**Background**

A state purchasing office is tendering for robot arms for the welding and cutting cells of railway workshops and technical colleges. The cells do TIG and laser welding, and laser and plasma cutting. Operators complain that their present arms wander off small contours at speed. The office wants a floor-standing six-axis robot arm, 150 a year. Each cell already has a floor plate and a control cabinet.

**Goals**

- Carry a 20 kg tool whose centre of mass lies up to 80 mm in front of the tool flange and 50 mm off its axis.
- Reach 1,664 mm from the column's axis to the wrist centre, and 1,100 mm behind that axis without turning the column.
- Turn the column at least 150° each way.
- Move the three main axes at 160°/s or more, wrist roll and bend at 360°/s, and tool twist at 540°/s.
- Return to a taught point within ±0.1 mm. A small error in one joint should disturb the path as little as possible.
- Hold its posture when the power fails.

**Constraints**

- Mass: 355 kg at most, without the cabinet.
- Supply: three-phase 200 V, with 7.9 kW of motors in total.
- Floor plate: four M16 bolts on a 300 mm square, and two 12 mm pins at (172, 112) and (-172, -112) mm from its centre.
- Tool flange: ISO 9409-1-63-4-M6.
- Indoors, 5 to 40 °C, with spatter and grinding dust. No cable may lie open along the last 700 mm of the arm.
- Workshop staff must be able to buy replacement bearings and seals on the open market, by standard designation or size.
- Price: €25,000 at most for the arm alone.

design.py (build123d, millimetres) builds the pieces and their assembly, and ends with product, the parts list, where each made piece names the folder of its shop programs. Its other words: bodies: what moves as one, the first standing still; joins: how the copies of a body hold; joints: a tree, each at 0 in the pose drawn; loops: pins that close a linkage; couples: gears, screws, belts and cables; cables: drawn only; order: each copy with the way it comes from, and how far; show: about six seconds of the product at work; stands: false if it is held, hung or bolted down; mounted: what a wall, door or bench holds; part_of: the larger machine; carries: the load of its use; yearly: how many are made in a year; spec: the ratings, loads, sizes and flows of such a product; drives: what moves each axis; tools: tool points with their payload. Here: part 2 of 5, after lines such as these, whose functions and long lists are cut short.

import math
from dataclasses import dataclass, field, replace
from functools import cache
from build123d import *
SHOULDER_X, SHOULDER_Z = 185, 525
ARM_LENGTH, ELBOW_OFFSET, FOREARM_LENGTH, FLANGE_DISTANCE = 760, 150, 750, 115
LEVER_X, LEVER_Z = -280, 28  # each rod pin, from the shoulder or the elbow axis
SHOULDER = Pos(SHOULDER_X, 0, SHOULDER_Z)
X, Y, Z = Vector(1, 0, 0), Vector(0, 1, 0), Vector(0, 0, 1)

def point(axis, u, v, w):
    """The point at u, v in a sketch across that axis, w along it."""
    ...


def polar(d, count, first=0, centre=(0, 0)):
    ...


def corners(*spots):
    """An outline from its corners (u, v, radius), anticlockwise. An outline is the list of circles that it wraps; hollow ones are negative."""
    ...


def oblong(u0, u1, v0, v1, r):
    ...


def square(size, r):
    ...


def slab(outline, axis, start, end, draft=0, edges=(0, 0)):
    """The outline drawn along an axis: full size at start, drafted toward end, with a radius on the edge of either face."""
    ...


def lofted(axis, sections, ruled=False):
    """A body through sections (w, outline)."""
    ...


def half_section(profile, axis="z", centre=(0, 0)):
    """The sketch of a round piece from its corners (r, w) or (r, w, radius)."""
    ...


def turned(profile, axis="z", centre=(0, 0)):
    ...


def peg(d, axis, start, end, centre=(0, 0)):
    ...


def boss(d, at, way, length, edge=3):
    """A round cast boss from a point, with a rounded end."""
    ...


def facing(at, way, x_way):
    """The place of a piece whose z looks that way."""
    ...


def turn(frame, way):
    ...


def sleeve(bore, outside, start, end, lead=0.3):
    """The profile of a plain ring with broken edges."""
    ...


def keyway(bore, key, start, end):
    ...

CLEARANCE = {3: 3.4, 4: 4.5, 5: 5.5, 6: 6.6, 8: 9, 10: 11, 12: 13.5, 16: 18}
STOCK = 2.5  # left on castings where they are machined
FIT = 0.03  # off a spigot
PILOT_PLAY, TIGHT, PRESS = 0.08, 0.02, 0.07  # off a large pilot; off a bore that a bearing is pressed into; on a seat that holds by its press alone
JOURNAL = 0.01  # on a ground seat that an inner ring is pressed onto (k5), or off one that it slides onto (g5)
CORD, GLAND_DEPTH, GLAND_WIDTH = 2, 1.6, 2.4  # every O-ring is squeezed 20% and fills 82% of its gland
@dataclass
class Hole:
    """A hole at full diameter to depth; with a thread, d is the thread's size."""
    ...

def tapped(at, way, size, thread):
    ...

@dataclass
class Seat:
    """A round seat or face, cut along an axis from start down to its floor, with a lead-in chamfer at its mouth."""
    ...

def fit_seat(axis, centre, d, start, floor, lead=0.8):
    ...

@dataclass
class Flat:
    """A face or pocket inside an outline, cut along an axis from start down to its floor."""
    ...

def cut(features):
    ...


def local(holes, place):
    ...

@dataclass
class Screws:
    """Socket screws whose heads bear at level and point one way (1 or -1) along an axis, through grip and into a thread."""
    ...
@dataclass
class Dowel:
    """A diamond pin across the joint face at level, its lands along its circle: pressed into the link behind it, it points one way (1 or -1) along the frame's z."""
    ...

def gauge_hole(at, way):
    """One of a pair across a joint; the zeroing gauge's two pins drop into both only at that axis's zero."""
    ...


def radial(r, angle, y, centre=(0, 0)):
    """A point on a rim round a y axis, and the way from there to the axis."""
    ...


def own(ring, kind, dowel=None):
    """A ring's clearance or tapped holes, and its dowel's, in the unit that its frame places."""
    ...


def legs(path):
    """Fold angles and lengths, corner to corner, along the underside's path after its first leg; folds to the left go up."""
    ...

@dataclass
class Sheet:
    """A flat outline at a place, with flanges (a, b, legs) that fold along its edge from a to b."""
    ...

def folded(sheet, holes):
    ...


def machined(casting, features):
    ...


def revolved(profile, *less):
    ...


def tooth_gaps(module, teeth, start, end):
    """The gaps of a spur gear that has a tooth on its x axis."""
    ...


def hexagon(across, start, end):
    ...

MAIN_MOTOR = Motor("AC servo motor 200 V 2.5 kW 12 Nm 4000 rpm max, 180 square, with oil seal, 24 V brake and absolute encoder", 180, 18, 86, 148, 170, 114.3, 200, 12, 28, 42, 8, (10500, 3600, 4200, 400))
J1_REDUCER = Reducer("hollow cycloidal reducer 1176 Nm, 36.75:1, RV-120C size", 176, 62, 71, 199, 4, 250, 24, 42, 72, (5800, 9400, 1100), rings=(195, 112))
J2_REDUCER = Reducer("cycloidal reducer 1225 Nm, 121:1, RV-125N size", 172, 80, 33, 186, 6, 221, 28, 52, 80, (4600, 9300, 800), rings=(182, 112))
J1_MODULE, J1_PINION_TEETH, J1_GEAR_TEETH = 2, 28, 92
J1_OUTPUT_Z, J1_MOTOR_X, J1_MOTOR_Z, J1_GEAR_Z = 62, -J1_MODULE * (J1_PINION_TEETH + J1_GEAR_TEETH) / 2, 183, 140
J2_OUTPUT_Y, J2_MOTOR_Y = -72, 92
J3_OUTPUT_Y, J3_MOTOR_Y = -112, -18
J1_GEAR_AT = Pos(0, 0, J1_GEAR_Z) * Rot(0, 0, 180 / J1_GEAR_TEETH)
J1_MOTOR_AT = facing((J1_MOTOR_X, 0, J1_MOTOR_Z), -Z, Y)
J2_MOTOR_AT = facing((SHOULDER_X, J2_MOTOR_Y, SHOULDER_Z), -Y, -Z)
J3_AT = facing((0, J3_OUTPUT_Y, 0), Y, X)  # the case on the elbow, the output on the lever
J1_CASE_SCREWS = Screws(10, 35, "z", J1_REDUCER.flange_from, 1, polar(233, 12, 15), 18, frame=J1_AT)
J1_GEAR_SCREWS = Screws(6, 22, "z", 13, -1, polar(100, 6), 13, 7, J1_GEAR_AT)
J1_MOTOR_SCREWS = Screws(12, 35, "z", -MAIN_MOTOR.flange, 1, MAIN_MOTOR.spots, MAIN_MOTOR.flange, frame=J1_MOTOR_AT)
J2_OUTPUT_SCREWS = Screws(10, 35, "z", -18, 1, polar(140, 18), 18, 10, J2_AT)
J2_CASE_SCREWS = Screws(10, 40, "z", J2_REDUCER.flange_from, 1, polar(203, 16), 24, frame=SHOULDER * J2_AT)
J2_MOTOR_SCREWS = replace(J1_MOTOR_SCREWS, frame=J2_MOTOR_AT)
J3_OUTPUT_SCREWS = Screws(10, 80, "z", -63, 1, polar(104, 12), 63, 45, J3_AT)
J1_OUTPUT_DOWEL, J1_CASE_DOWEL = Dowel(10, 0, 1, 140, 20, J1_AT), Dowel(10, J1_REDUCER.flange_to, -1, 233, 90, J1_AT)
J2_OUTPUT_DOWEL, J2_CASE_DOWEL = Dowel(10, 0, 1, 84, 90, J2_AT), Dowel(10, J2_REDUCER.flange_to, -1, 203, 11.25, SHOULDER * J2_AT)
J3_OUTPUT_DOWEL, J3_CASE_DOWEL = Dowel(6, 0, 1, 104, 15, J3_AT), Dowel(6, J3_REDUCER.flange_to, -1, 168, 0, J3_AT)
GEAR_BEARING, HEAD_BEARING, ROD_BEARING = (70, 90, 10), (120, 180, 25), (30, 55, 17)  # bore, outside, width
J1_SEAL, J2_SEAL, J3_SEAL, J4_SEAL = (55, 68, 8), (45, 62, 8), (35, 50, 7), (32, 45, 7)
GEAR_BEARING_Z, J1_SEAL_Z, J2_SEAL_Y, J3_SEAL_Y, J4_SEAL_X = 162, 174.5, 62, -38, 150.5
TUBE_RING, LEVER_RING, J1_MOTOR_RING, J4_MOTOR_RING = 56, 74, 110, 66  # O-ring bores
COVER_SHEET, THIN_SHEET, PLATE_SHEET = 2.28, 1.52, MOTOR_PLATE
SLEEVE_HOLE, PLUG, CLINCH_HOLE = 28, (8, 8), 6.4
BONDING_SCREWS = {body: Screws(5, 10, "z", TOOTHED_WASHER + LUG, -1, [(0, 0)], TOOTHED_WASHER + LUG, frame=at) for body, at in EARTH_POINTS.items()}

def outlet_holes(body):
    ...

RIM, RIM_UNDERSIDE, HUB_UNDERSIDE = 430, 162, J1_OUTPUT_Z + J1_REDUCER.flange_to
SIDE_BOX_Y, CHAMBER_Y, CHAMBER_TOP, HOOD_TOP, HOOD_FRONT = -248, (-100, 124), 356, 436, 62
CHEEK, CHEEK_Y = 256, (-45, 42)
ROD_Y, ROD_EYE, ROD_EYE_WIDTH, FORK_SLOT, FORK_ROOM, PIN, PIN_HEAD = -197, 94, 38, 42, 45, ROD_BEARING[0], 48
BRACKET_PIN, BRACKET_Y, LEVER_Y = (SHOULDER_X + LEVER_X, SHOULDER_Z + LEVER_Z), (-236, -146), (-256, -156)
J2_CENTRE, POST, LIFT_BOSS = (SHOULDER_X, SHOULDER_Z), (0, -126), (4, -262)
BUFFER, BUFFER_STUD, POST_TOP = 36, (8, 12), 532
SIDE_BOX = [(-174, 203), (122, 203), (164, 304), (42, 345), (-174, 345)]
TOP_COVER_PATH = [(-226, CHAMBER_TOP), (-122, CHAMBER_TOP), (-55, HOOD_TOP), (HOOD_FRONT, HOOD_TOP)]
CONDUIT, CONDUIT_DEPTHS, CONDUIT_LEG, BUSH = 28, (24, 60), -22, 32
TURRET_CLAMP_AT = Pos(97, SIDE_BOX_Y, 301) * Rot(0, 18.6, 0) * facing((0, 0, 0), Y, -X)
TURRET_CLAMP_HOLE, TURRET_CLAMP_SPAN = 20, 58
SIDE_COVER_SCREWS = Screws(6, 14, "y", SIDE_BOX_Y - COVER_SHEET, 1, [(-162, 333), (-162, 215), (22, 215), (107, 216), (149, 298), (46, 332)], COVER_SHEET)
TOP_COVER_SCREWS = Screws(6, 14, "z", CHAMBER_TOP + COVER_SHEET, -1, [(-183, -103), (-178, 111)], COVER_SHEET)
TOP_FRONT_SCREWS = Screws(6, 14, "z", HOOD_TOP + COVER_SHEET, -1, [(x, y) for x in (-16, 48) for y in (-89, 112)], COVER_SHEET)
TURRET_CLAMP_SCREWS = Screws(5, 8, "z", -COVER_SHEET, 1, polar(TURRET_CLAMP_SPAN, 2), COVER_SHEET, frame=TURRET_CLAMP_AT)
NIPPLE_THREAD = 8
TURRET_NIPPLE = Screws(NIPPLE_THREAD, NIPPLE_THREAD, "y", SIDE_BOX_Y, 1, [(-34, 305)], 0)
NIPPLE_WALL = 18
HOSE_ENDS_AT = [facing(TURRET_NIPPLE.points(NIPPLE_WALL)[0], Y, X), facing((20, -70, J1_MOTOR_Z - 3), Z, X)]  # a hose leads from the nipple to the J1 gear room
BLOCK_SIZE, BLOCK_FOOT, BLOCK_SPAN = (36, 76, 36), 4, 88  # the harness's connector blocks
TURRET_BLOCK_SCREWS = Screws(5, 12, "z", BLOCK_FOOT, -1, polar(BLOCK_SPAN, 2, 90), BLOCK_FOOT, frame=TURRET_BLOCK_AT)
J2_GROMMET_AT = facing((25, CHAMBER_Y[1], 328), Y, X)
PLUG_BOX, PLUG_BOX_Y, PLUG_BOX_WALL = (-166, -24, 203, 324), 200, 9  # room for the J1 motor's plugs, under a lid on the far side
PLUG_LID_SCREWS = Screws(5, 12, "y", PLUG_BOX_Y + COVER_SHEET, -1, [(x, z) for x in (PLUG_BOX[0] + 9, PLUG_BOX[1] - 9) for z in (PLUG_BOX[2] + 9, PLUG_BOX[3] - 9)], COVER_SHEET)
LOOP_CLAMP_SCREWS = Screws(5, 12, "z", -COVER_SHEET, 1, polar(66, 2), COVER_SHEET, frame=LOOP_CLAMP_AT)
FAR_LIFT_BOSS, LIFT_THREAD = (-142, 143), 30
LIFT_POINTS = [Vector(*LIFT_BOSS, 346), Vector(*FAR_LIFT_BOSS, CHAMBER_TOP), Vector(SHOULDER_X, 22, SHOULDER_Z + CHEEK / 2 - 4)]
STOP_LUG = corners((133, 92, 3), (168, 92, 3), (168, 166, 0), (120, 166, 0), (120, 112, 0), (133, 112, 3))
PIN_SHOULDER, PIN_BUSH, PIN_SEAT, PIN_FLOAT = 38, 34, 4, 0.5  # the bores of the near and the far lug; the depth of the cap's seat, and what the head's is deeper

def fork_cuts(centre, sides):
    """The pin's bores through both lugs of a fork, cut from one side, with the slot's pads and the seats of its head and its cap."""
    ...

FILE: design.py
def fork_room(outline, centre):
    """A fork's slot as cast, with a pad round the pin on either side."""
    with BuildPart() as room:
        add(slab(outline, "y", ROD_Y - FORK_ROOM / 2, ROD_Y + FORK_ROOM / 2))
        add([boss(44, point("y", *centre, ROD_Y + s * FORK_ROOM), -s * Y, FORK_ROOM - FORK_SLOT / 2 + 2, 1) for s in (-1, 1)], mode=Mode.SUBTRACT)
    return room.part


TURRET_CUTS = [
    Seat("z", (0, 0), 262, HUB_UNDERSIDE - 4, HUB_UNDERSIDE),
    fit_seat("z", (0, 0), J1_REDUCER.body, HUB_UNDERSIDE, J1_OUTPUT_Z + J1_REDUCER.length + 1, 1),
    Seat("z", (0, 0), 110, GEAR_BEARING_Z - 5, GEAR_BEARING_Z),
    fit_seat("z", (0, 0), GEAR_BEARING[1] + JOURNAL, GEAR_BEARING_Z, GEAR_BEARING_Z + GEAR_BEARING[2] + 1),  # the outer ring floats, 1 clear of the floor
    Flat("z", oblong(-205, -35, -84, 84, 10), J1_MOTOR_Z + 5, J1_MOTOR_Z), Seat("z", (0, 0), 88, J1_MOTOR_Z + 5, J1_MOTOR_Z),
    fit_seat("z", (0, 0), J1_SEAL[1], J1_MOTOR_Z, J1_SEAL_Z),
    Seat("z", (0, 0), 62, J1_SEAL_Z, GEAR_BEARING_Z + 8),
    fit_seat("z", (J1_MOTOR_X, 0), MAIN_MOTOR.spigot, J1_MOTOR_Z, J1_MOTOR_Z - MAIN_MOTOR.recess),
    Seat("z", (J1_MOTOR_X, 0), 66, J1_MOTOR_Z - MAIN_MOTOR.recess, 137),
    Seat("z", (J1_MOTOR_X, 0), 38, 137, 126),
    Flat("z", corners((-240, -125, 10), (-166, -125, 10), (-119, -100, 10), (-119, 176, 10), (-240, 176, 10)), CHAMBER_TOP + 4, CHAMBER_TOP),
    Flat("z", corners((-80, -98.5, 10), (38, -98.5, 4), (38, -125, 10), (80, -125, 10), (80, -66, 10), (-80, -66, 10)), HOOD_TOP + 4, HOOD_TOP),
    Flat("z", oblong(-80, 80, 62, 140, 10), HOOD_TOP + 4, HOOD_TOP),
    Seat("y", J2_CENTRE, CHEEK + 8, CHEEK_Y[0] - 4, CHEEK_Y[0]),
    Seat("y", J2_CENTRE, J2_REDUCER.flange + 1, CHEEK_Y[0], J2_OUTPUT_Y + J2_REDUCER.flange_to, 0.8),
    fit_seat("y", J2_CENTRE, J2_REDUCER.body, J2_OUTPUT_Y + J2_REDUCER.flange_to, J2_OUTPUT_Y + J2_REDUCER.length + 1),
    fit_seat("y", J2_CENTRE, 56, J2_SEAL_Y - 8, J2_SEAL_Y + 1, 0),  # bored with the reducer's seat; the motor's seat is clocked from it
    Flat("y", corners((-190, 188, 10), (180, 188, 10), (180, 360, 10), (28, 360, 10), (28, 311, 4), (-20, 311, 4), (-20, 360, 10), (-190, 360, 10)), SIDE_BOX_Y - 4, SIDE_BOX_Y),
    Flat("y", oblong(-113, -67, 222, 328, 10), -118, -112),
    *fork_cuts(BRACKET_PIN, BRACKET_Y),
    Flat("y", oblong(SHOULDER_X - 110, SHOULDER_X + 110, SHOULDER_Z - 110, SHOULDER_Z + 110, 10), J2_MOTOR_Y + 4, J2_MOTOR_Y),
    fit_seat("y", J2_CENTRE, MAIN_MOTOR.spigot, J2_MOTOR_Y, J2_MOTOR_Y - 4),
    fit_seat("y", J2_CENTRE, J2_SEAL[1], J2_MOTOR_Y - 4, J2_SEAL_Y),
    Flat("y", oblong(PLUG_BOX[0] - 12, PLUG_BOX[1] + 12, PLUG_BOX[2] - 12, PLUG_BOX[3] + 12, 10), PLUG_BOX_Y + 4, PLUG_BOX_Y),
    *J1_CASE_SCREWS.tapped(), *[replace(h, thread=26, depth=29) for h in J1_MOTOR_SCREWS.tapped()], *J2_CASE_SCREWS.tapped(), *J2_MOTOR_SCREWS.tapped(),
    *SIDE_COVER_SCREWS.tapped(), *TOP_COVER_SCREWS.tapped(), *TOP_FRONT_SCREWS.tapped(), *TURRET_BLOCK_SCREWS.tapped(), *BONDING_SCREWS["turret"].tapped(),
    tapped(TURRET_NIPPLE.points()[0], Y, NIPPLE_THREAD, NIPPLE_WALL + 3), Hole(HOSE_ENDS_AT[1].position, -Z, NIPPLE_THREAD, 18, 12), *outlet_holes("turret"),
    Hole(Vector(*POST, POST_TOP + 2), -Z, 44, 2, flat=True), tapped((*POST, POST_TOP), -Z, BUFFER_STUD[0], 15),
    Hole(LIFT_POINTS[2] + 5 * Z, -Z, 36, 5, flat=True), *[tapped(at, -Z, 16, LIFT_THREAD + more) for at, more in zip(LIFT_POINTS, (7, 0, 0))],
    *PLUG_LID_SCREWS.tapped(), *J1_CASE_DOWEL.behind(), *J2_CASE_DOWEL.behind(),
    gauge_hole((0, RIM / 2, RIM_UNDERSIDE + 10), -Y), gauge_hole(*radial(CHEEK / 2, 45, -35, J2_CENTRE)), tapped(*radial(CHEEK / 2, 10, -35, J2_CENTRE), 4, 7),
    *[tapped((266, y, 302), -X, 5, 10) for y in (-1, 19)],
    Hole(J2_GROMMET_AT.position, -Y, 32, 9),
]


@cache
def turret_bracket():
    """The rod's bracket: a post that flares into a fork."""
    x, z = BRACKET_PIN
    side = [(-74, 336, 4), (24, 336, 4), (20, 467, 8), (38, 557, -70), (x, z, ROD_EYE / 2), (-62, 500, 56), (-104, 404, -38), (-92, 368, -26)]
    front = corners((-164, 330, 3), (-96, 330, 3), (-101, 474, 10), (BRACKET_Y[1] + 1.5, 512, 12), (BRACKET_Y[1] + 1.5, 620, 3), (BRACKET_Y[0] - 1.5, 620, 3), (BRACKET_Y[0] - 1.5, 472, 14), (-164, 430, 30))
    slot = corners((-160, z - 51, 3), (-55, z - 51, 20), (-35, z - 31, 6), (40, z - 31, 3), (40, 640, 3), (-160, 640, 3))
    with BuildPart() as bracket:
        add(slab(side, "y", BRACKET_Y[0] - 2, -90))
        add(slab(front, "x", -170, 60), mode=Mode.INTERSECT)
        add(fork_room(slot, BRACKET_PIN), mode=Mode.SUBTRACT)
        add(slab(corners((-48, 352, 6), (12, 352, 6), (10, 468, 22), (-50, 488, 14), (-72, 462, 6), (-48, 436, 20)), "y", -245, -128, edges=(0, 5)), mode=Mode.SUBTRACT)
        add(boss(42, (*POST, 474), Z, POST_TOP + 2 - 474, 1))
    return bracket.part


@cache
def turret_body():
    near, far = CHAMBER_Y
    with BuildPart() as body:
        revolve(half_section([(0, HUB_UNDERSIDE - STOCK), (127, HUB_UNDERSIDE - STOCK), (128.5, RIM_UNDERSIDE, 6), (RIM / 2, RIM_UNDERSIDE, 2), (RIM / 2 - 0.5, 187, 5),
                              (187, 196, 16), (185, 290, 42), (0, 298)]), Axis.Z)
        add(lofted("z", [(182, oblong(40, 191, -78, 100, 52)), (260, oblong(50, 198, -72, 92, 46)), (330, oblong(62, 222, -58, 70, 36)),
                         (390, oblong(70, 254, -45, 47, 28)), (450, oblong(85, 288, -42, 32, 20)), (500, oblong(95, 298, -42, 26, 20))]))
        fillet(body.edges(Select.NEW), 15)
        add(slab(oblong(-9, 27, 288, 316, 4), "x", 185, 266, edges=(0, 2)))
        fillet(body.edges(Select.NEW), 8)
        add(turned([(0, CHEEK_Y[0] - STOCK), (CHEEK / 2, CHEEK_Y[0] - STOCK), (CHEEK / 2 - 1, CHEEK_Y[1], 12), (0, CHEEK_Y[1])], "y", J2_CENTRE))
        fillet(body.edges(Select.NEW), 8)
        add(SHOULDER * slab(square(186, 22), "y", 15, J2_MOTOR_Y + STOCK, 1))
        fillet(body.edges(Select.NEW), 4)
        add(turned([(0, 118), (43, 118, 8), (44, 170), (0, 170)], "z", (J1_MOTOR_X, 0)))
        add(slab(corners((-221, near, 28), (72, near, 14), (72, far, 14), (-221, far, 45)), "z", 168, CHAMBER_TOP + STOCK))
        add([peg(20, "z", 330, CHAMBER_TOP + STOCK, spot) for spot in TOP_COVER_SCREWS.spots])
        add(slab(corners((-123, 352, 0), (HOOD_FRONT, 352, 0), (HOOD_FRONT, HOOD_TOP + STOCK, 0), (-50.5, HOOD_TOP + STOCK, 3)), "y", near, far))
        add(slab(corners(*[(x, z, r) for (x, z), r in zip(SIDE_BOX, (8, 20, 10, 20, 8))]), "y", SIDE_BOX_Y - STOCK, -20))
        add(boss(42, LIFT_POINTS[0], -Z, 32, 6))
        add(slab(oblong(*PLUG_BOX, 9), "y", 100, PLUG_BOX_Y + STOCK))
        add(slab([(*FAR_LIFT_BOSS, 21), (FAR_LIFT_BOSS[0], far - 10, 21)], "z", PLUG_BOX[3] - 2, CHAMBER_TOP + STOCK))
        add(slab(STOP_LUG, "y", -9, 9))
        add(slab(oblong(-36, 28, 340, 430, 6), "x", 58, 110))
        add(turret_bracket())
    return body.part


@cache
def turret_rooms():
    """The hollows: under the hub, in the cheek, and the one that runs through drum, leg, motor chamber and side box."""
    gear = turned([(0, 95), (97, 95), (97, GEAR_BEARING_Z + 1.5, 3), (52, GEAR_BEARING_Z + 1.5), (50, GEAR_BEARING_Z - 2), (28, GEAR_BEARING_Z - 2), (28, J1_MOTOR_Z + STOCK), (0, J1_MOTOR_Z + STOCK)])
    cheek = turned([(0, -55), (108, -55), (108, -23, 2), (90.5, -23), (90.5, 12, 4), (78, 14, 4), (72, 56, 10), (26, 56), (26, 105), (0, 105)], "y", J2_CENTRE)
    floor = J1_MOTOR_Z - 3
    with BuildPart() as room:
        revolve(half_section([(0, floor), (174, floor, 6), (173, 279, 32), (0, 286)]), Axis.Z)
        add(slab(corners((-214, -93, 21), (62, -93, 12), (62, 116, 12), (-214, 116, 38)), "z", floor, 345))
        add(slab(corners((-214, -93, 21), (-110, -93, 0), (-110, 116, 0), (-214, 116, 38)), "z", 345, CHAMBER_TOP + 10))
        add([slab(oblong(-125, 54, -93, 116, 8), "z", 340, HOOD_TOP + 10), slab(oblong(40, 70, -70, 66, 4), "z", HOOD_TOP - 1, HOOD_TOP + 10)])
        add(lofted("z", [(240, oblong(60, 172, -58, 78, 36)), (330, oblong(76, 208, -44, 56, 24)), (392, oblong(90, 240, -30, 35, 16))]))
        add(slab(corners((-165, 212, 6), (116, 212, 14), (152, 298.5, 6), (40.5, 336, 14), (-165, 336, 6)), "y", SIDE_BOX_Y - 10, -114.5, edges=(0, 4)))
        add(slab(oblong(-30, 58, 225, 322, 12), "y", -130, -80))
        add(slab(oblong(*(edge + s * PLUG_BOX_WALL for edge, s in zip(PLUG_BOX, (1, -1, 1, -1))), 4), "y", 90, PLUG_BOX_Y + 10))
        add(TURRET_CLAMP_AT * slab([(TURRET_CLAMP_HOLE, depth, 17) for depth in CONDUIT_DEPTHS], "y", 5, 40))
        bosses = [boss(20, (x, SIDE_BOX_Y - 12, z), Y, 38) for x, z in SIDE_COVER_SCREWS.spots]
        bosses += [boss(20, (x, y, HOOD_TOP + 12), -Z, 40) for x, y in TOP_FRONT_SCREWS.spots] + [peg(20, "z", 330, 370, TOP_COVER_SCREWS.spots[1])]
        bosses += [slab(oblong(-46, 28, 295, 350, 10), "y", SIDE_BOX_Y - 12, SIDE_BOX_Y + NIPPLE_WALL), slab(oblong(-118, -62, 205, 340, 6), "y", -116, -95)]
        bosses += [boss(16, (x, PLUG_BOX_Y + 12, z), -Y, 34) for x, z in PLUG_LID_SCREWS.spots]
        bosses += [slab(oblong(-203, -37, -82, 82, 10), "z", floor - 1, J1_MOTOR_Z + STOCK), peg(84, "z", floor - 1, J1_MOTOR_Z + STOCK)]
        add(bosses, mode=Mode.SUBTRACT)
    return [gear, cheek, room.part]


@cache
def turret_casting():
    with BuildPart() as casting:
        add(turret_body())
        for room in turret_rooms():
            add(room, mode=Mode.SUBTRACT)
    return casting.part


def make_turret():
    return machined(turret_casting(), TURRET_CUTS)


TURRET_SIDE_COVER = Sheet(facing((0, SIDE_BOX_Y, 0), -Y, X), COVER_SHEET, corners((-173, 204, 8), (121, 204, 20), (163, 303.5, 10), (42, 344, 6), (30, 344, 3), (30, 309, 6), (-22, 309, 6), (-22, 344, 3), (-173, 344, 8)))
TURRET_SIDE_COVER_HOLES = SIDE_COVER_SCREWS.clear() + TURRET_CLAMP_SCREWS.clear() + [Hole(TURRET_NIPPLE.points(-COVER_SHEET)[0], Y, 14, COVER_SHEET + 0.5)]
TOP_FOLD = TOP_COVER_PATH[1][0]
TURRET_TOP_COVER = Sheet(Pos(0, 0, CHAMBER_TOP), COVER_SHEET, corners((-196, -114, 10), (-172, -114, 10), (-150, -98, 10), (TOP_FOLD, -98, 0), (TOP_FOLD, 123, 0), (-221, 123, 45), (-221, -84, 30)),
                         [((TOP_FOLD, -98), (TOP_FOLD, 123), legs(TOP_COVER_PATH))])
TURRET_TOP_COVER_HOLES = TOP_COVER_SCREWS.clear() + TOP_FRONT_SCREWS.clear() + LOOP_CLAMP_SCREWS.clear()
PLUG_LID = Sheet(facing((0, PLUG_BOX_Y + COVER_SHEET, 0), -Y, X), COVER_SHEET, oblong(*PLUG_BOX, 9))


def make_turret_side_cover():
    return folded(TURRET_SIDE_COVER, TURRET_SIDE_COVER_HOLES)


def make_turret_top_cover():
    return folded(TURRET_TOP_COVER, TURRET_TOP_COVER_HOLES)


def make_plug_lid():
    return folded(PLUG_LID, PLUG_LID_SCREWS.clear())


def conduit_bracket(span, seats, edge, leg):
    """An angle behind a cover that holds both conduits, and its holes. Each seat (x, depth) is open at the leg's edge, so that a plugged lead snaps in."""
    half = max(span / 2 + 12, edge)
    sheet = Sheet(Location(), COVER_SHEET, corners((-half, CONDUIT_LEG, 0), (half, CONDUIT_LEG, 0), (half, 8, 4), (-half, 8, 4)), [((-half, CONDUIT_LEG), (edge, CONDUIT_LEG), [(90, leg)])])
    holes = [Hole(Vector(u, v, 0), Z, CLINCH_HOLE, 3, flat=True) for u, v in polar(span, 2)] + [Hole(Vector(u, CONDUIT_LEG - 1, depth), Y, BUSH, 6, flat=True) for u, depth in seats]
    return sheet, holes


TURRET_CLAMP_SEATS = [(TURRET_CLAMP_HOLE, depth) for depth in CONDUIT_DEPTHS]
TURRET_CLAMP = conduit_bracket(TURRET_CLAMP_SPAN, TURRET_CLAMP_SEATS, TURRET_CLAMP_HOLE + 9, 82)


def make_turret_conduit_bracket():
    return folded(*TURRET_CLAMP)


def spur_gear(profile, module, teeth, face, *less):
    with BuildPart() as gear:
        revolve(half_section(profile), Axis.Z)
        add(tooth_gaps(module, teeth, face[0] - 1, face[1] + 1), mode=Mode.SUBTRACT)
        add(list(less), mode=Mode.SUBTRACT)
    return gear.part


def pinion_blank(motor, module, teeth, face, hub):
    """The profile of a pinion that is drawn against the shoulder of its motor's shaft."""
    bore, tip = motor.shaft / 2, module * (teeth + 2) / 2
    return [(bore + 0.5, motor.shoulder), (hub / 2, motor.shoulder), (hub / 2, face[0]), (tip, face[0]), (tip, face[1]), (bore + 0.5, face[1]), (bore, face[1] - 0.5), (bore, motor.shoulder + 0.5)]


J1_PINION_FACE, J1_GEAR_FACE, J1_GEAR_PILOT, J1_GEAR_TIP = (22, 44), (0, 20), 72, J1_MODULE * (J1_GEAR_TEETH + 2) / 2
J1_PINION = pinion_blank(MAIN_MOTOR, J1_MODULE, J1_PINION_TEETH, J1_PINION_FACE, 44)
J1_GEAR_JOURNAL = GEAR_BEARING[0] + JOURNAL
J1_GEAR = [(36.5, 0), (J1_GEAR_TIP, 0), (J1_GEAR_TIP, 20), (38, 20), (38, 22), (J1_GEAR_JOURNAL / 2, 22), (J1_GEAR_JOURNAL / 2, 31), (34.3, 31.7), (30.5, 31.7), (30, 31.2), (30, 3.5),
           (J1_GEAR_PILOT / 2, 3.5), (J1_GEAR_PILOT / 2, 0.5)]
J1_GEAR_HOLES = local(J1_GEAR_SCREWS.clear(), J1_GEAR_AT)


def make_j1_pinion():
    return spur_gear(J1_PINION, J1_MODULE, J1_PINION_TEETH, J1_PINION_FACE, keyway(MAIN_MOTOR.shaft, MAIN_MOTOR.key, 0, 50))


def make_j1_gear():
    return spur_gear(J1_GEAR, J1_MODULE, J1_GEAR_TEETH, J1_GEAR_FACE, *cut(J1_GEAR_HOLES))


def make_j1_input():
    return revolved([(30, -50), (35, -50), (35, -15), (58, -15), (58, 0), ((J1_GEAR_PILOT - FIT) / 2, 0), ((J1_GEAR_PILOT - FIT) / 2, 3), (30, 3)], *cut(local(J1_GEAR_SCREWS.tapped(), J1_GEAR_AT)))


def make_input_gear(motor, hub, hub_end, shank, end, screw):
    """A cycloidal reducer's input gear, keyed on the motor's shaft and drawn against its shoulder by a screw."""
    bore, floor = motor.shaft / 2, motor.reach + 1
    return revolved([(bore, motor.shoulder), (hub / 2 - 1, motor.shoulder), (hub / 2, motor.shoulder + 1), (hub / 2, hub_end), (shank / 2, hub_end), (shank / 2, end), (0, end), (0, floor), (bore, floor)],
                    keyway(motor.shaft, motor.key, 0, floor), *cut(local(replace(screw, sunk=end - screw.level).clear(), screw.frame)))


def make_connector_block(size, screws):
    (x, y, z), ear = size, screws.spots[0][1] + 6
    with BuildPart() as block:
        add([slab(oblong(-x / 2, x / 2, -y / 2, y / 2, 2), "z", 0, z), slab(oblong(-10, 10, -ear, ear, 4), "z", 0, BLOCK_FOOT)])
        add([slab(oblong(-x, x, v - 0.6, v + 0.6, 0), "z", z - 3, z) for v in (-y / 4, 0, y / 4)] + cut(own(screws, "clear")), mode=Mode.SUBTRACT)
    return block.part


J2_PLUG_AT, J2_PLUG_DROP = J2_MOTOR_AT * facing(MAIN_MOTOR.power_socket, X, Z), 68

J1_PLUG_AT = J1_MOTOR_AT * facing(MAIN_MOTOR.power_socket, X, -Z)


def make_motor_plug():
    socket = 0.1 * MAIN_MOTOR.size
    with BuildPart() as plug:
        revolve(half_section([(socket, -12), (23, -12), (23, 14), (19, 16), (19, J2_PLUG_DROP + 19, 12), (0, J2_PLUG_DROP + 19), (0, 0), (socket, 0)]), Axis.Z)
        add(peg(30, "y", 0, 44, (0, J2_PLUG_DROP)))
    return plug.part


def make_grommet(hole, bore, wall, lip):
    r = hole / 2
    return revolved([(bore / 2, -wall - 2), (r + 1, -wall - 2), (r + 1.5, -wall), (r, -wall), (r, 0), (r + lip, 0), (r + lip - 0.5, lip), (bore / 2, lip)])


def make_cable_sleeve():
    r = SLEEVE_HOLE / 2 + 0.2
    return revolved([(r - 1.7, -8), (r - 0.7, -8), (r, -6), (r, 0), (r + 2, 0), (r + 2, 2), (r - 0.7, 2), (r - 1.7, 1)])


def make_clinch_nut():
    return revolved([(2.5, -0.9), (CLINCH_HOLE / 2, -0.9), (CLINCH_HOLE / 2, 0), (4.35, 0), (4.35, 2), (2.5, 2)])


def make_hose_fitting():
    with BuildPart() as fitting:
        revolve(half_section([(1.5, -NIPPLE_THREAD), (NIPPLE_THREAD / 2, -NIPPLE_THREAD), (NIPPLE_THREAD / 2, 0), (5, 0), (5, 16), (3, 16), (3, 6), (1.5, 6)]), Axis.Z)
        add(hexagon(11, 0, 5).cut(peg(3, "z", 0, 5)))
    return fitting.part


def make_buffer(height):
    size, length = BUFFER_STUD
    return revolved([(0, -length), (size / 2, -length), (size / 2, 0), (BUFFER / 2, 0), (BUFFER / 2, height, 2), (0, height)])


def make_grease_nipple():
    with BuildPart() as nipple:
        revolve(half_section([(0, -NIPPLE_THREAD), (NIPPLE_THREAD / 2, -NIPPLE_THREAD), (NIPPLE_THREAD / 2, 5), (2.2, 7), (3.3, 9), (2, 12), (0, 12)]), Axis.Z)
        add(hexagon(11, 0, 5))
        add(peg(2, "z", -NIPPLE_THREAD, 10), mode=Mode.SUBTRACT)
    return nipple.part


# ---------------------------------------------------------------- lower arm (origin on J2, z toward J3)
ARM_OUTER, ARM_INNER, ARM_PARTING, CHANNEL_FLOOR, HEAD_FACE = -215, -100, -106, -110, -150
J3_CENTRE, HEAD_BOSS, CABLE_SLOT, HEAD_BEARING_Y = (0, ARM_LENGTH), 206, 252, -147
ARM_COVER_X, ARM_COVER_PATH = (-10, 136), [(150, ARM_OUTER), (518, ARM_OUTER), (618, HEAD_FACE), (638, HEAD_FACE)]
ARM_OUTLINE = [(0, 0, 120), (38, 15, 104), (342, 520, -200), (129, 665, 30), (12, 758, 143), (-12, 738, 136), (-76, 546, -60), (-136, 250, -120)]
CHANNEL = [(0, 0, 88), (52, 30, 78), (116, 672, 14), (92, 672, 14), (10, 590, 14), (-124, 240, -120)]
# A web closes the channel to a box, which bears the arm's torsion, and runs on over the groove in the head
WEB_START, WEB_Y, WEB_THICKNESS, WEB_SLOPE, WEB_PAD, WEB_WINDOW = 190, -166, 8, (545, 595), -168, oblong(0, 52, 524, 590, 8)
GROOVE_FLOOR, SLOT_ANGLES, HEAD_WINDOWS = HEAD_FACE + WEB_THICKNESS, (-18, 288), [(15, 45), (75, 105), (200, 230)]  # the groove is open to the elbow past both buffers
# The J3 harness is four flat cables in a chain: it rolls in the box, and winds on the head's boss
CHAIN, CHAIN_Y, LOOP_X, LOOP_RADIUS, LOOP_Z, FLAT_CABLE, FLAT_PLACES = (18, 26), -125, 57, 45, 305, (3.5, 18), (-5.25, -1.75, 1.75, 5.25)
HARNESS_RADIUS = (HEAD_BOSS + CABLE_SLOT) / 4
CHAIN_PASSAGE = [(LOOP_X + LOOP_RADIUS, 640), polar(2 * HARNESS_RADIUS, 1, -7, J3_CENTRE)[0]]
CHAIN_ANCHOR_AT = facing((LOOP_X - LOOP_RADIUS, CHANNEL_FLOOR, 545), -Y, X)
CHAIN_ANCHOR_SCREWS = Screws(4, 10, "z", 3, -1, [(21, v) for v in (-9, 9)], 3, frame=CHAIN_ANCHOR_AT)
ARM_CLAMP_SPAN, ARM_CLAMPS_AT = 44, [facing((70, ARM_OUTER, z), Y, -X) for z in (232, 457)]
ARM_CLAMP_SEATS = [(u, CONDUIT_DEPTHS[0]) for u in (18, -18)]
ARM_BLOCK_AT = facing((66, WEB_PAD, 495), -Y, Z)
FOOT_BUFFER_AT = facing((66, -128, -163), (-1, 0, -3), Y)  # past J2's forward limit it lands flat on the rod's bracket, before the rod can meet the arm
FRONT_BUFFER_AT = facing((163, -123, 672), (4, 1, 1), Y - Z)  # just past J3's forward limit the underside of the elbow's lug lands flat on it
REAR_BUFFER_AT, LOW_BUFFER = facing((-46, -125, 562), (-3, 0, -1), Y), 18
ARM_BUFFERS_AT = [FOOT_BUFFER_AT, FRONT_BUFFER_AT, REAR_BUFFER_AT]
ARM_PAD = oblong(76, 116, 482, 538, 12)  # on the inner face, clear of the elbow and the forearm's nipple until the front buffer has stopped J3

ARM_COVER_SCREWS = Screws(6, 14, "y", ARM_OUTER - COVER_SHEET, 1, [(0, 172), (127, 142), (3, 457), (123, 455)], COVER_SHEET)
ARM_TAB_SCREWS = Screws(6, 14, "y", HEAD_FACE - COVER_SHEET, 1, [(8, 629), (124, 629)], COVER_SHEET)
HEAD_COVER_SCREWS = Screws(6, 14, "y", HEAD_FACE - COVER_SHEET, 1, [(66, 648), (143, 652), (141, 782), (72, 875), (-137, 742)], COVER_SHEET)
ARM_CLAMP_SCREWS = Screws(5, 8, "y", ARM_OUTER - COVER_SHEET, 1, [(at.position.X + u, at.position.Z) for at in ARM_CLAMPS_AT for u, _ in polar(ARM_CLAMP_SPAN, 2)], COVER_SHEET)
ARM_BLOCK_SCREWS = replace(TURRET_BLOCK_SCREWS, frame=ARM_BLOCK_AT)
RETAINER_GAP = 0.2  # under its flange, so that it clamps the outer ring
RETAINER_AT = facing((0, HEAD_FACE - RETAINER_GAP, ARM_LENGTH), -Y, X)
RETAINER_SCREWS = Screws(5, 14, "z", 4, -1, polar(193, 12), 4 + RETAINER_GAP, 5, RETAINER_AT)
J2_GREASE_PLUG = Screws(8, 10, "y", ARM_INNER + 8, 1, [(22, -46)], 0, 8)
ARM_TOOLING = [Hole(Vector(x, CHANNEL_FLOOR, z), Y, 10, 11, reamed=True) for x, z in ((30, 170), (100, 170), (30, 575))]  # fitted screws locate it in both set-ups
ARM_FOOT_HOLES = [tapped(*radial(120, -87, -112), 8, 12), tapped((80, -150, -136), Y, 5, 8)]
ARM_HEAD_HOLES = [gauge_hole((155.2, -110, ARM_LENGTH), -X), tapped((156, -110, ARM_LENGTH - 18), -X, 5, 10)]

ARM_CUTS = [
    Flat("y", oblong(-60, 160, 110, 530, 10), ARM_OUTER - 4, ARM_OUTER),
    Flat("y", corners((-165, 582, 10), (-14, 582, 10), (-14, 610, 4), (180, 610, 10), (180, 920, 10), (-165, 920, 10)), HEAD_FACE - 24, HEAD_FACE),
    Flat("y", oblong(2, 126, 470, 548, 10), WEB_PAD - 5, WEB_PAD),
    fit_seat("y", J3_CENTRE, HEAD_BEARING[1] + PILOT_PLAY, HEAD_FACE, HEAD_BEARING_Y + HEAD_BEARING[2], 1),
    Seat("y", (0, 0), 250, -44, CHEEK_Y[0] - 3),
    Seat("y", (0, 0), J2_REDUCER.flange + 3, CHEEK_Y[0] - 3, J2_OUTPUT_Y + 3),
    fit_seat("y", (0, 0), J2_REDUCER.output, J2_OUTPUT_Y + 3, J2_OUTPUT_Y),
    *J2_OUTPUT_SCREWS.clear(), *RETAINER_SCREWS.tapped(), *ARM_COVER_SCREWS.tapped(), *ARM_TAB_SCREWS.tapped(), *HEAD_COVER_SCREWS.tapped(), *ARM_TOOLING,
    *[replace(h, thread=12, depth=14) for h in ARM_BLOCK_SCREWS.tapped() + BONDING_SCREWS["lower arm"].tapped()],
    J2_GREASE_PLUG.clear()[0], tapped(J2_GREASE_PLUG.points()[0], Y, 8, 23),
    *[tapped(at.position, turn(at, -Z), BUFFER_STUD[0], 15) for at in ARM_BUFFERS_AT],
    *CHAIN_ANCHOR_SCREWS.tapped(), *J2_OUTPUT_DOWEL.behind(), gauge_hole(*radial(119, 45, -82)), *ARM_FOOT_HOLES, *ARM_HEAD_HOLES,
]


@cache
def arm_body():
    outer, head = ARM_OUTER - STOCK, HEAD_FACE - STOCK
    profile = corners((-128, -140, 0), (-90, -140, 0), (-90, 930, 0), (head, 930, 0), (head, 611, 0), (outer, 511, 0), (outer, 130, 0))
    lugs = [corners((46, -152, 5), (90, -167, 5), (122, -110, 80), (139, 0, 8), (70, -60, 8)), corners((-45, 148, 4), (-20, 150, 4), (-10, 230, 4), (-46, 212, 4), (-69, 189, 4))]
    with BuildPart() as body:
        add(slab(ARM_OUTLINE, "y", ARM_PARTING, outer - 1, 1))
        add(slab(profile, "x", -200, 200), mode=Mode.INTERSECT)
        add(slab(corners((-200, -230, 0), (-10, -230, 0), (-68, -130, 12), (-200, -130, 0)), "z", -150, 330), mode=Mode.SUBTRACT)
        add(slab(ARM_OUTLINE, "y", ARM_PARTING, ARM_INNER, 1, (0, 4)))
        add([slab(lug, "y", ARM_PARTING, -150, 1, (0, 3)) for lug in lugs])
        add(turned([(0, ARM_INNER - 1), (119, ARM_INNER - 1), (118, CHEEK_Y[0] - 0.5), (0, CHEEK_Y[0] - 0.5)], "y"))
        add([boss(42, (at * Pos(0, 0, -45)).position, turn(at, Z), 45, 2) for at in ARM_BUFFERS_AT])
        add(FRONT_BUFFER_AT * peg(BUFFER + 2, "z", 0, LOW_BUFFER), mode=Mode.SUBTRACT)
        add(slab(ARM_PAD, "y", ARM_INNER - 1, -86, 8, (0, 4)))
    return body.part


def arm_web():
    (low, high), inner = WEB_SLOPE, WEB_Y + WEB_THICKNESS
    side = corners((inner, WEB_START, 3), (inner, low, 20), (GROOVE_FLOOR, high, 20), (GROOVE_FLOOR, 700, 0), (HEAD_FACE - STOCK, 700, 0), (HEAD_FACE - STOCK, high, 20), (WEB_Y, low, 20), (WEB_Y, WEB_START, 3))
    with BuildPart() as web:
        add([slab(side, "x", -100, 150), slab(oblong(10, 118, 474, 544, 8), "y", WEB_Y + 1, WEB_PAD - STOCK, 5)])
        add(slab(WEB_WINDOW, "y", -200, CHANNEL_FLOOR), mode=Mode.SUBTRACT)
    return web.part


def head_groove(start, end, outer, inner):
    """A sector of the groove round the head's boss, between two levels."""
    section = half_section([(HEAD_BOSS / 2, outer), (CABLE_SLOT / 2, outer), (CABLE_SLOT / 2, inner), (HEAD_BOSS / 2, inner)], "y")
    return Pos(0, 0, ARM_LENGTH) * Rot(0, -start, 0) * Solid.revolve(section, end - start, Axis((0, 0, 0), -Y))


@cache
def arm_channel():
    """The channel and the box, round the web and the covers' bosses."""
    roots = [(-38, 188), (136, 142), (-7, 457), (134, 455), (-7, 629), (136, 629), (56, 666)]
    feet = [CHANNEL_FLOOR + 4] * 2 + [WEB_Y + 4] * 2 + [CHANNEL_FLOOR + 4] * 3
    bosses = [slab([(*spot, 11), (*root, 11)], "y", foot, -235, 1) for spot, root, foot in zip(ARM_COVER_SCREWS.spots + ARM_TAB_SCREWS.spots + HEAD_COVER_SCREWS.spots, roots, feet)]
    with BuildPart() as channel:
        add(slab(CHANNEL, "y", -230, CHANNEL_FLOOR, 1, (0, 6)))
        add(bosses + [peg(HEAD_BOSS + 4, "y", -235, ARM_INNER, J3_CENTRE)], mode=Mode.SUBTRACT)
        add(arm_web(), mode=Mode.SUBTRACT)
    return channel.part


@cache
def arm_groove():
    with BuildPart() as groove:
        add([head_groove(*SLOT_ANGLES, GROOVE_FLOOR, ARM_INNER + 5), *[head_groove(*angles, HEAD_FACE - 10, GROOVE_FLOOR) for angles in HEAD_WINDOWS]])
        add(slab([(*spot, CHAIN[0] / 2 + 2) for spot in CHAIN_PASSAGE], "y", GROOVE_FLOOR, CHANNEL_FLOOR))
    return groove.part


@cache
def arm_room():
    with BuildPart() as room:
        add([arm_channel(), arm_groove()])
        add(turned([(0, -140), (84, -140), (83, ARM_INNER, 3), (0, ARM_INNER)], "y"))
        add(turned([(0, -160), (87.5, -160), (87, -125), (84.5, -125), (84, -95), (0, -95)], "y", J3_CENTRE))
        add(turned([(0, J2_OUTPUT_Y + 5.5), (108, J2_OUTPUT_Y + 5.5), (109, -40), (0, -40)], "y"))
    return room.part


@cache
def arm_casting():
    with BuildPart() as casting:
        add(arm_body())
        add(arm_room(), mode=Mode.SUBTRACT)
    return casting.part


def make_lower_arm():
    return machined(arm_casting(), ARM_CUTS)


ARM_FOLD = ARM_COVER_PATH[1][0]
ARM_COVER = Sheet(facing((0, ARM_OUTER, 0), -Y, X), COVER_SHEET, corners((ARM_COVER_X[0], 160, 6), (ARM_COVER_X[1], 130, 6), (ARM_COVER_X[1], ARM_FOLD, 0), (ARM_COVER_X[0], ARM_FOLD, 0)),
                  [((ARM_COVER_X[1], ARM_FOLD), (ARM_COVER_X[0], ARM_FOLD), legs([(z, -y) for z, y in ARM_COVER_PATH]))])
ARM_SLOPE = [Vector(0, y, z) for z, y in ARM_COVER_PATH[1:3]]
ARM_SLOPE_AT = facing(ARM_SLOPE[0], X.cross(ARM_SLOPE[1] - ARM_SLOPE[0]), X)
ARM_COVER_HOLES = ARM_COVER_SCREWS.clear() + ARM_TAB_SCREWS.clear() + ARM_CLAMP_SCREWS.clear() + [Hole(ARM_SLOPE_AT.position + turn(ARM_SLOPE_AT, (35, 90, COVER_SHEET)), turn(ARM_SLOPE_AT, -Z), 9, COVER_SHEET + 0.5)]
HEAD_COVER = Sheet(facing((0, HEAD_FACE, 0), -Y, X), COVER_SHEET, [(148, 647, 8), (12, 758, 140), (-12, 738, 133), (-26, 611, 6), (-14, 633, -6)], windows=[[(*J3_CENTRE, 105)]])
ARM_CLAMP = conduit_bracket(ARM_CLAMP_SPAN, ARM_CLAMP_SEATS, 40, CONDUIT_DEPTHS[0] + 9)


def make_arm_cover():
    return folded(ARM_COVER, ARM_COVER_HOLES)


def make_head_cover():
    return folded(HEAD_COVER, HEAD_COVER_SCREWS.clear())


def make_arm_conduit_bracket():
    return folded(*ARM_CLAMP)


def chain_passage(depth):
    """The section in which the flat cables lie, as a hollow at that depth."""
    u, v = 2 * FLAT_CABLE[0] + 0.2, FLAT_CABLE[1] / 2 + 0.1
    return oblong(-u, u, depth - v, depth + v, FLAT_CABLE[0] / 2)


def make_chain_anchor():
    depth, u, v = CHANNEL_FLOOR - CHAIN_Y, CHAIN[0] / 2, CHAIN[1] / 2
    with BuildPart() as anchor:
        add([slab(oblong(-7, 28, -16, 16, 3), "z", 0, CHAIN_ANCHOR_SCREWS.grip), slab(oblong(-u, u, -16, 0, 1), "z", depth - v, depth + v)])
        add([slab(chain_passage(depth), "y", -17, 1), *cut(own(CHAIN_ANCHOR_SCREWS, "clear"))], mode=Mode.SUBTRACT)
    return anchor.part


RETAINER_SPIGOT = HEAD_FACE - RETAINER_GAP - HEAD_BEARING_Y
RETAINER = [(84, RETAINER_SPIGOT), (HEAD_BEARING[1] / 2 - 0.6, RETAINER_SPIGOT), (HEAD_BEARING[1] / 2 - 0.05, -2.5), (HEAD_BEARING[1] / 2 - 0.05, 0), (104, 0), (104, 8), (103, 9), (74.5, 9), (74, 8.5), (74, 0), (84, 0)]
RETAINER_HOLES = local(RETAINER_SCREWS.clear(), RETAINER_AT)


def make_bearing_retainer():
    return revolved(RETAINER, *cut(RETAINER_HOLES))


# ---------------------------------------------------------------- lever (origin on J3) and rod (origin on its lower eye)
LEVER_HUB, LEVER_FACE, LEVER_BACK, LEVER_PARTING, LEVER_PIN = 206, -185, -162, -166, (LEVER_X, LEVER_Z)
SHAFT_FLANGE, SHAFT_FLANGE_Y, SHAFT_PILOT = 146, -166, 60
LEVER_SCREWS = Screws(6, 25, "z", -66, 1, polar(132, 12, 15), 12, 45, J3_AT)
J3_GREASE_PLUG = Screws(6, 10, "y", -182, 1, [(20, -22)], 0, 20)
LEVER_DOWEL = Dowel(6, SHAFT_FLANGE_Y - J3_OUTPUT_Y, 1, 132, 0, J3_AT)
LEVER_RELIEF = corners((-316, -40, 3), (-124, -40, 3), (-172, 8, 16))  # under the far lug, which passes the arm and its cover until the foot's buffer has stopped J2
LEVER_CUTS = [
    Seat("y", (0, 0), LEVER_HUB + 14, LEVER_BACK + 4, LEVER_BACK),
    fit_seat("y", (0, 0), SHAFT_FLANGE, LEVER_BACK, SHAFT_FLANGE_Y),
    *fork_cuts(LEVER_PIN, LEVER_Y),
    *replace(J3_OUTPUT_SCREWS, grip=12).clear(), *LEVER_SCREWS.clear(), J3_GREASE_PLUG.clear()[0], tapped(J3_GREASE_PLUG.points()[0], Y, 6, 19), *LEVER_DOWEL.behind(),
]


def lever_section(face, low, high, bevel):
    return corners((face + 0.6 * bevel, low + 1.5, 3), (LEVER_PARTING, low, 0), (LEVER_BACK - 1, low + 0.3, 0), (LEVER_BACK - 1, high - 0.3, 0), (LEVER_PARTING, high, 0), (face, high - 2.5, 4), (face, low + bevel, 8))


@cache
def lever_body():
    near, far = LEVER_Y
    r = ROD_EYE / 2
    with BuildPart() as body:
        add(turned([(0, LEVER_FACE), (LEVER_HUB / 2 - 8, LEVER_FACE, 4), (LEVER_HUB / 2 - 0.3, LEVER_FACE + 7, 4), (LEVER_HUB / 2, LEVER_PARTING), (LEVER_HUB / 2 - 0.3, LEVER_BACK + STOCK), (0, LEVER_BACK + STOCK)], "y"))
        add(lofted("x", [(LEVER_X, lever_section(near, -18, 74, 10)), (-222, lever_section(near, -23, 80, 24)), (0, lever_section(-196, -44, 100, 24)), (40, lever_section(-184, -46, 90, 20))], True))
        add(turned([(0, near - 1.5), (r - 1.6, near - 1.5, 3), (r, LEVER_PARTING), (r - 0.3, far + 1.5, 2), (0, far + 1.5)], "y", LEVER_PIN))
    return body.part


def lever_slot():
    """The fork's slot, which slants down toward the hub for the rod's swing."""
    return fork_room(corners((-345, -60, 3), (-128, -60, 3), (-150, -22, 20), (-226, 54, 20), (-226, 100, 3), (-345, 100, 3)), LEVER_PIN)


def lever_pocket():
    return lofted("y", [(LEVER_BACK + 2, corners((-116, -16, 8), (-108, 74, 10), (-196, 66, 8))), (-196, corners((-120, -4, 4), (-113, 69, 6), (-184, 62, 4)))], True)


@cache
def lever_casting():
    with BuildPart() as casting:
        add(lever_body())
        add([lever_slot(), lever_pocket(), slab(LEVER_RELIEF, "y", ROD_Y + FORK_ROOM / 2, LEVER_Y[1])], mode=Mode.SUBTRACT)
    return casting.part


def make_lever():
    return machined(lever_casting(), LEVER_CUTS)


SHAFT_FRONT, SHAFT_SHOULDER, SHAFT_SEAT = SHAFT_FLANGE_Y - J3_OUTPUT_Y, HEAD_BEARING_Y - J3_OUTPUT_Y, (HEAD_BEARING[0] - JOURNAL) / 2
LEVER_GLAND = LEVER_RING / 2 + GLAND_WIDTH
LEVER_SHAFT = [(LEVER_GLAND, SHAFT_FRONT), (SHAFT_FLANGE / 2 - 0.6, SHAFT_FRONT), ((SHAFT_FLANGE - PILOT_PLAY) / 2, SHAFT_FRONT + 0.6), ((SHAFT_FLANGE - PILOT_PLAY) / 2, SHAFT_SHOULDER - 1), (68, SHAFT_SHOULDER - 1), (68, SHAFT_SHOULDER),
               (SHAFT_SEAT, SHAFT_SHOULDER), (SHAFT_SEAT, -1), (SHAFT_SEAT - 1, 0), ((SHAFT_PILOT - FIT) / 2, 0), ((SHAFT_PILOT - FIT) / 2, 5.5), (SHAFT_PILOT / 2 - 0.5, 6), (20.5, 6), (20, 5.5),
               (20, SHAFT_FRONT + 12), (34, SHAFT_FRONT + 12), (34, SHAFT_FRONT + GLAND_DEPTH), (LEVER_GLAND, SHAFT_FRONT + GLAND_DEPTH)]
LEVER_SHAFT_HOLES = local(replace(J3_OUTPUT_SCREWS, level=SHAFT_FRONT, grip=-SHAFT_FRONT, sunk=0).clear() + [replace(h, thread=21, depth=23) for h in LEVER_SCREWS.tapped()]
                          + LEVER_DOWEL.ahead() + J3_OUTPUT_DOWEL.behind(), J3_AT)
SHAFT_SPACER = sleeve(HEAD_BEARING[0] + 0.1, 135, SHAFT_SHOULDER + HEAD_BEARING[2], 0, 0.5)  # chosen at assembly to nip the inner ring by 0.02


def make_lever_shaft():
    return revolved(LEVER_SHAFT, *cut(LEVER_SHAFT_HOLES))


def make_shaft_spacer():
    return revolved(SHAFT_SPACER)


ROD_THICKNESS, ROD_EDGE, ROD_SHOULDER = 24, 6, ROD_EYE_WIDTH / 2 - ROD_BEARING[2]
ROD_OUTLINE = [(0, 0, ROD_EYE / 2), (ROD_EDGE + 60, 96, -60), (ROD_EDGE + 60, ARM_LENGTH - 96, -60), (0, ARM_LENGTH, ROD_EYE / 2)]
ROD_CUTS = [seat for z in (0, ARM_LENGTH) for s in (-1, 1)
            for seat in (Seat("y", (0, z), ROD_EYE, s * (ROD_EYE_WIDTH / 2 + 4), s * ROD_EYE_WIDTH / 2), fit_seat("y", (0, z), ROD_BEARING[1] - 2 * TIGHT, s * ROD_EYE_WIDTH / 2, s * ROD_SHOULDER))]
ROD_CUTS += [Seat("y", (0, z), ROD_BEARING[1] - 4, ROD_EYE_WIDTH / 2 + 4, -ROD_SHOULDER - 1) for z in (0, ARM_LENGTH)]


@cache
def rod_casting():
    face = ROD_EYE_WIDTH / 2 + STOCK
    with BuildPart() as rod:
        add([slab(ROD_OUTLINE, "y", 0, s * ROD_THICKNESS / 2, 1.5, (0, 3)) for s in (-1, 1)])
        add([turned([(0, -face), (38, -face), (41, -ROD_THICKNESS / 2 + 1), (41, ROD_THICKNESS / 2 - 1), (38, face), (0, face)], "y", (0, z)) for z in (0, ARM_LENGTH)])
        add([turned([(0, -face), (25, -face), (24, 0), (25, face), (0, face)], "y", (0, z)) for z in (0, ARM_LENGTH)], mode=Mode.SUBTRACT)
    return rod.part


def make_link_rod():
    return machined(rod_casting(), ROD_CUTS)


PIN_CAP_THICKNESS, PIN_GAP, PIN_SLOT = 5, (FORK_SLOT - ROD_EYE_WIDTH) / 2, Flat("z", oblong(-30, 30, -1.5, 1.5, 1.2), -6, -3.5)
PIN_CAP = sleeve(CLEARANCE[10], PIN_HEAD, 0, PIN_CAP_THICKNESS, 0.5)
# The screw clamps cap, far lug, bush, inner rings and spacer to the pin's shoulder; the head floats in the near lug
CONE_FACE, SPACER_PILOT, BUSH_LENGTH = 37.5, ROD_BEARING[1] - 4.4, 15
PIN_SPACER = [(PIN / 2 + 0.8, -ROD_SHOULDER), (CONE_FACE / 2, -ROD_SHOULDER), (CONE_FACE / 2, -1), (SPACER_PILOT / 2, -1), (SPACER_PILOT / 2, 1), (CONE_FACE / 2, 1), (CONE_FACE / 2, ROD_SHOULDER),
              (PIN / 2 + 0.8, ROD_SHOULDER), (PIN / 2 + 0.05, ROD_SHOULDER - 0.75), (PIN / 2 + 0.05, 0.75 - ROD_SHOULDER)]  # its rim centres it in the eye; its width, lapped on the bench, preloads the bearings
PIN_BUSH_PROFILE = [(PIN / 2 + 0.8, -PIN_GAP), (CONE_FACE / 2, -PIN_GAP), (CONE_FACE / 2, 0), ((PIN_BUSH + TIGHT) / 2, 0), ((PIN_BUSH + TIGHT) / 2, BUSH_LENGTH - 1.5), (PIN_BUSH / 2 - 0.5, BUSH_LENGTH),
                    (PIN / 2, BUSH_LENGTH), (PIN / 2, 0.8 - PIN_GAP)]
LOWER_PIN_SCREW = Screws(10, 25, "y", BRACKET_Y[1] + 1, -1, [BRACKET_PIN], PIN_CAP_THICKNESS + 1)
UPPER_PIN_SCREW = Screws(10, 25, "y", LEVER_Y[1] + 1, -1, [LEVER_PIN], PIN_CAP_THICKNESS + 1)


def pin_profile(sides):
    """A rod pin for a fork between those faces, and what is cut into it; the underside of its head is at z = 0."""
    length, r = sides[1] - sides[0] - 2 * PIN_SEAT - 1, (PIN - JOURNAL) / 2
    step, shoulder = ROD_Y - ROD_EYE_WIDTH / 2 - sides[0] - PIN_SEAT, (PIN_SHOULDER - JOURNAL) / 2
    profile = [(0, -5), (PIN_HEAD / 2 - 0.8, -5), (PIN_HEAD / 2, -4.2), (PIN_HEAD / 2, 0), (shoulder, 0), (shoulder, step - 1), (shoulder - 0.5, step), (r, step), (r, length - 2), (r - 0.8, length), (0, length)]
    return profile, [PIN_SLOT, tapped((0, 0, length), -Z, 10, 22), Hole(Vector(0, 0, -5), Z, 6, 4)]


def make_rod_pin(sides):
    profile, features = pin_profile(sides)
    return revolved(profile, *cut(features))


def make_pin_cap():
    return revolved(PIN_CAP)


def make_pin_spacer():
    return revolved(PIN_SPACER)


def make_pin_bush():
    return revolved(PIN_BUSH_PROFILE)


# ---------------------------------------------------------------- elbow (origin on J3, x along the forearm)
ELBOW_NEAR, ELBOW_SIDE, BAY_SIDE, ELBOW_HUB, ELBOW_DRUM, DRUM_FRONT = -97, 86, 75, 204, 200, 238
J4_CENTRE, LID_Y = (0, ELBOW_OFFSET), 145
HARNESS_HOLE, HARNESS_ANGLE = 25, 85  # the flat cables' slim plugs pass the hole one by one
HARNESS_AT = Rot(0, -HARNESS_ANGLE, 0) * facing((HARNESS_RADIUS, ELBOW_NEAR, 0), -Y, X)
CHAIN_END_SCREWS = Screws(4, 30, "z", ELBOW_NEAR + BAY_SIDE, 1, polar(34, 2, 90), -ELBOW_NEAR - BAY_SIDE, frame=HARNESS_AT)  # undone in the bay, the chain draws out through the arm
WRIST_LEADS, LEAD_CLAMP_DEPTH = 21, 13  # the clamp from which the wrist's leads twist
LEAD_CLAMP_AT = facing((72, BAY_SIDE, ELBOW_OFFSET), -Y, Z)
LEAD_CLAMP_SCREWS = Screws(4, 20, "z", BAY_SIDE - ELBOW_SIDE, 1, polar(30, 2), ELBOW_SIDE - BAY_SIDE, frame=LEAD_CLAMP_AT)
HOOD_PATH = [(128, 290), (-33, 258), (-6, 214), (-52, 126)]
HOOD_WAY = point("y", *HOOD_PATH[1], 0) - point("y", *HOOD_PATH[0], 0)
HOOD_AT = facing(point("y", *HOOD_PATH[0], 0), Y.cross(HOOD_WAY), HOOD_WAY)
HOOD_LENGTH, HOOD_SIDE = math.dist(*HOOD_PATH[:2]), ELBOW_SIDE - 5.5
HOOD_SCREWS = Screws(4, 10, "z", THIN_SHEET, -1, [(x, y) for x in (20, 130) for y in (-HOOD_SIDE, HOOD_SIDE)], THIN_SHEET, frame=HOOD_AT)
LID_OUTLINE = oblong(85, 210, 42, 262, 8)
LID_SCREWS = Screws(4, 10, "y", LID_Y + COVER_SHEET, -1, [(x, z) for x in (93, 202) for z in (50, 152, 254)], COVER_SHEET)
ELBOW_BLOCK_AT = facing((147, 98, 226), Y, Z)
ELBOW_BLOCK_SCREWS = replace(TURRET_BLOCK_SCREWS, frame=ELBOW_BLOCK_AT)
BUTTON_AT, TOOL_SOCKET_AT = facing((210, 120, 182), X, Y), facing((210, 120, 122), X, Y)
PANEL, PANEL_THREAD, LOCK_RING = 8, 22, 5
J3_CABLE_WAY = facing((-46, 58, 76), -Z, X)
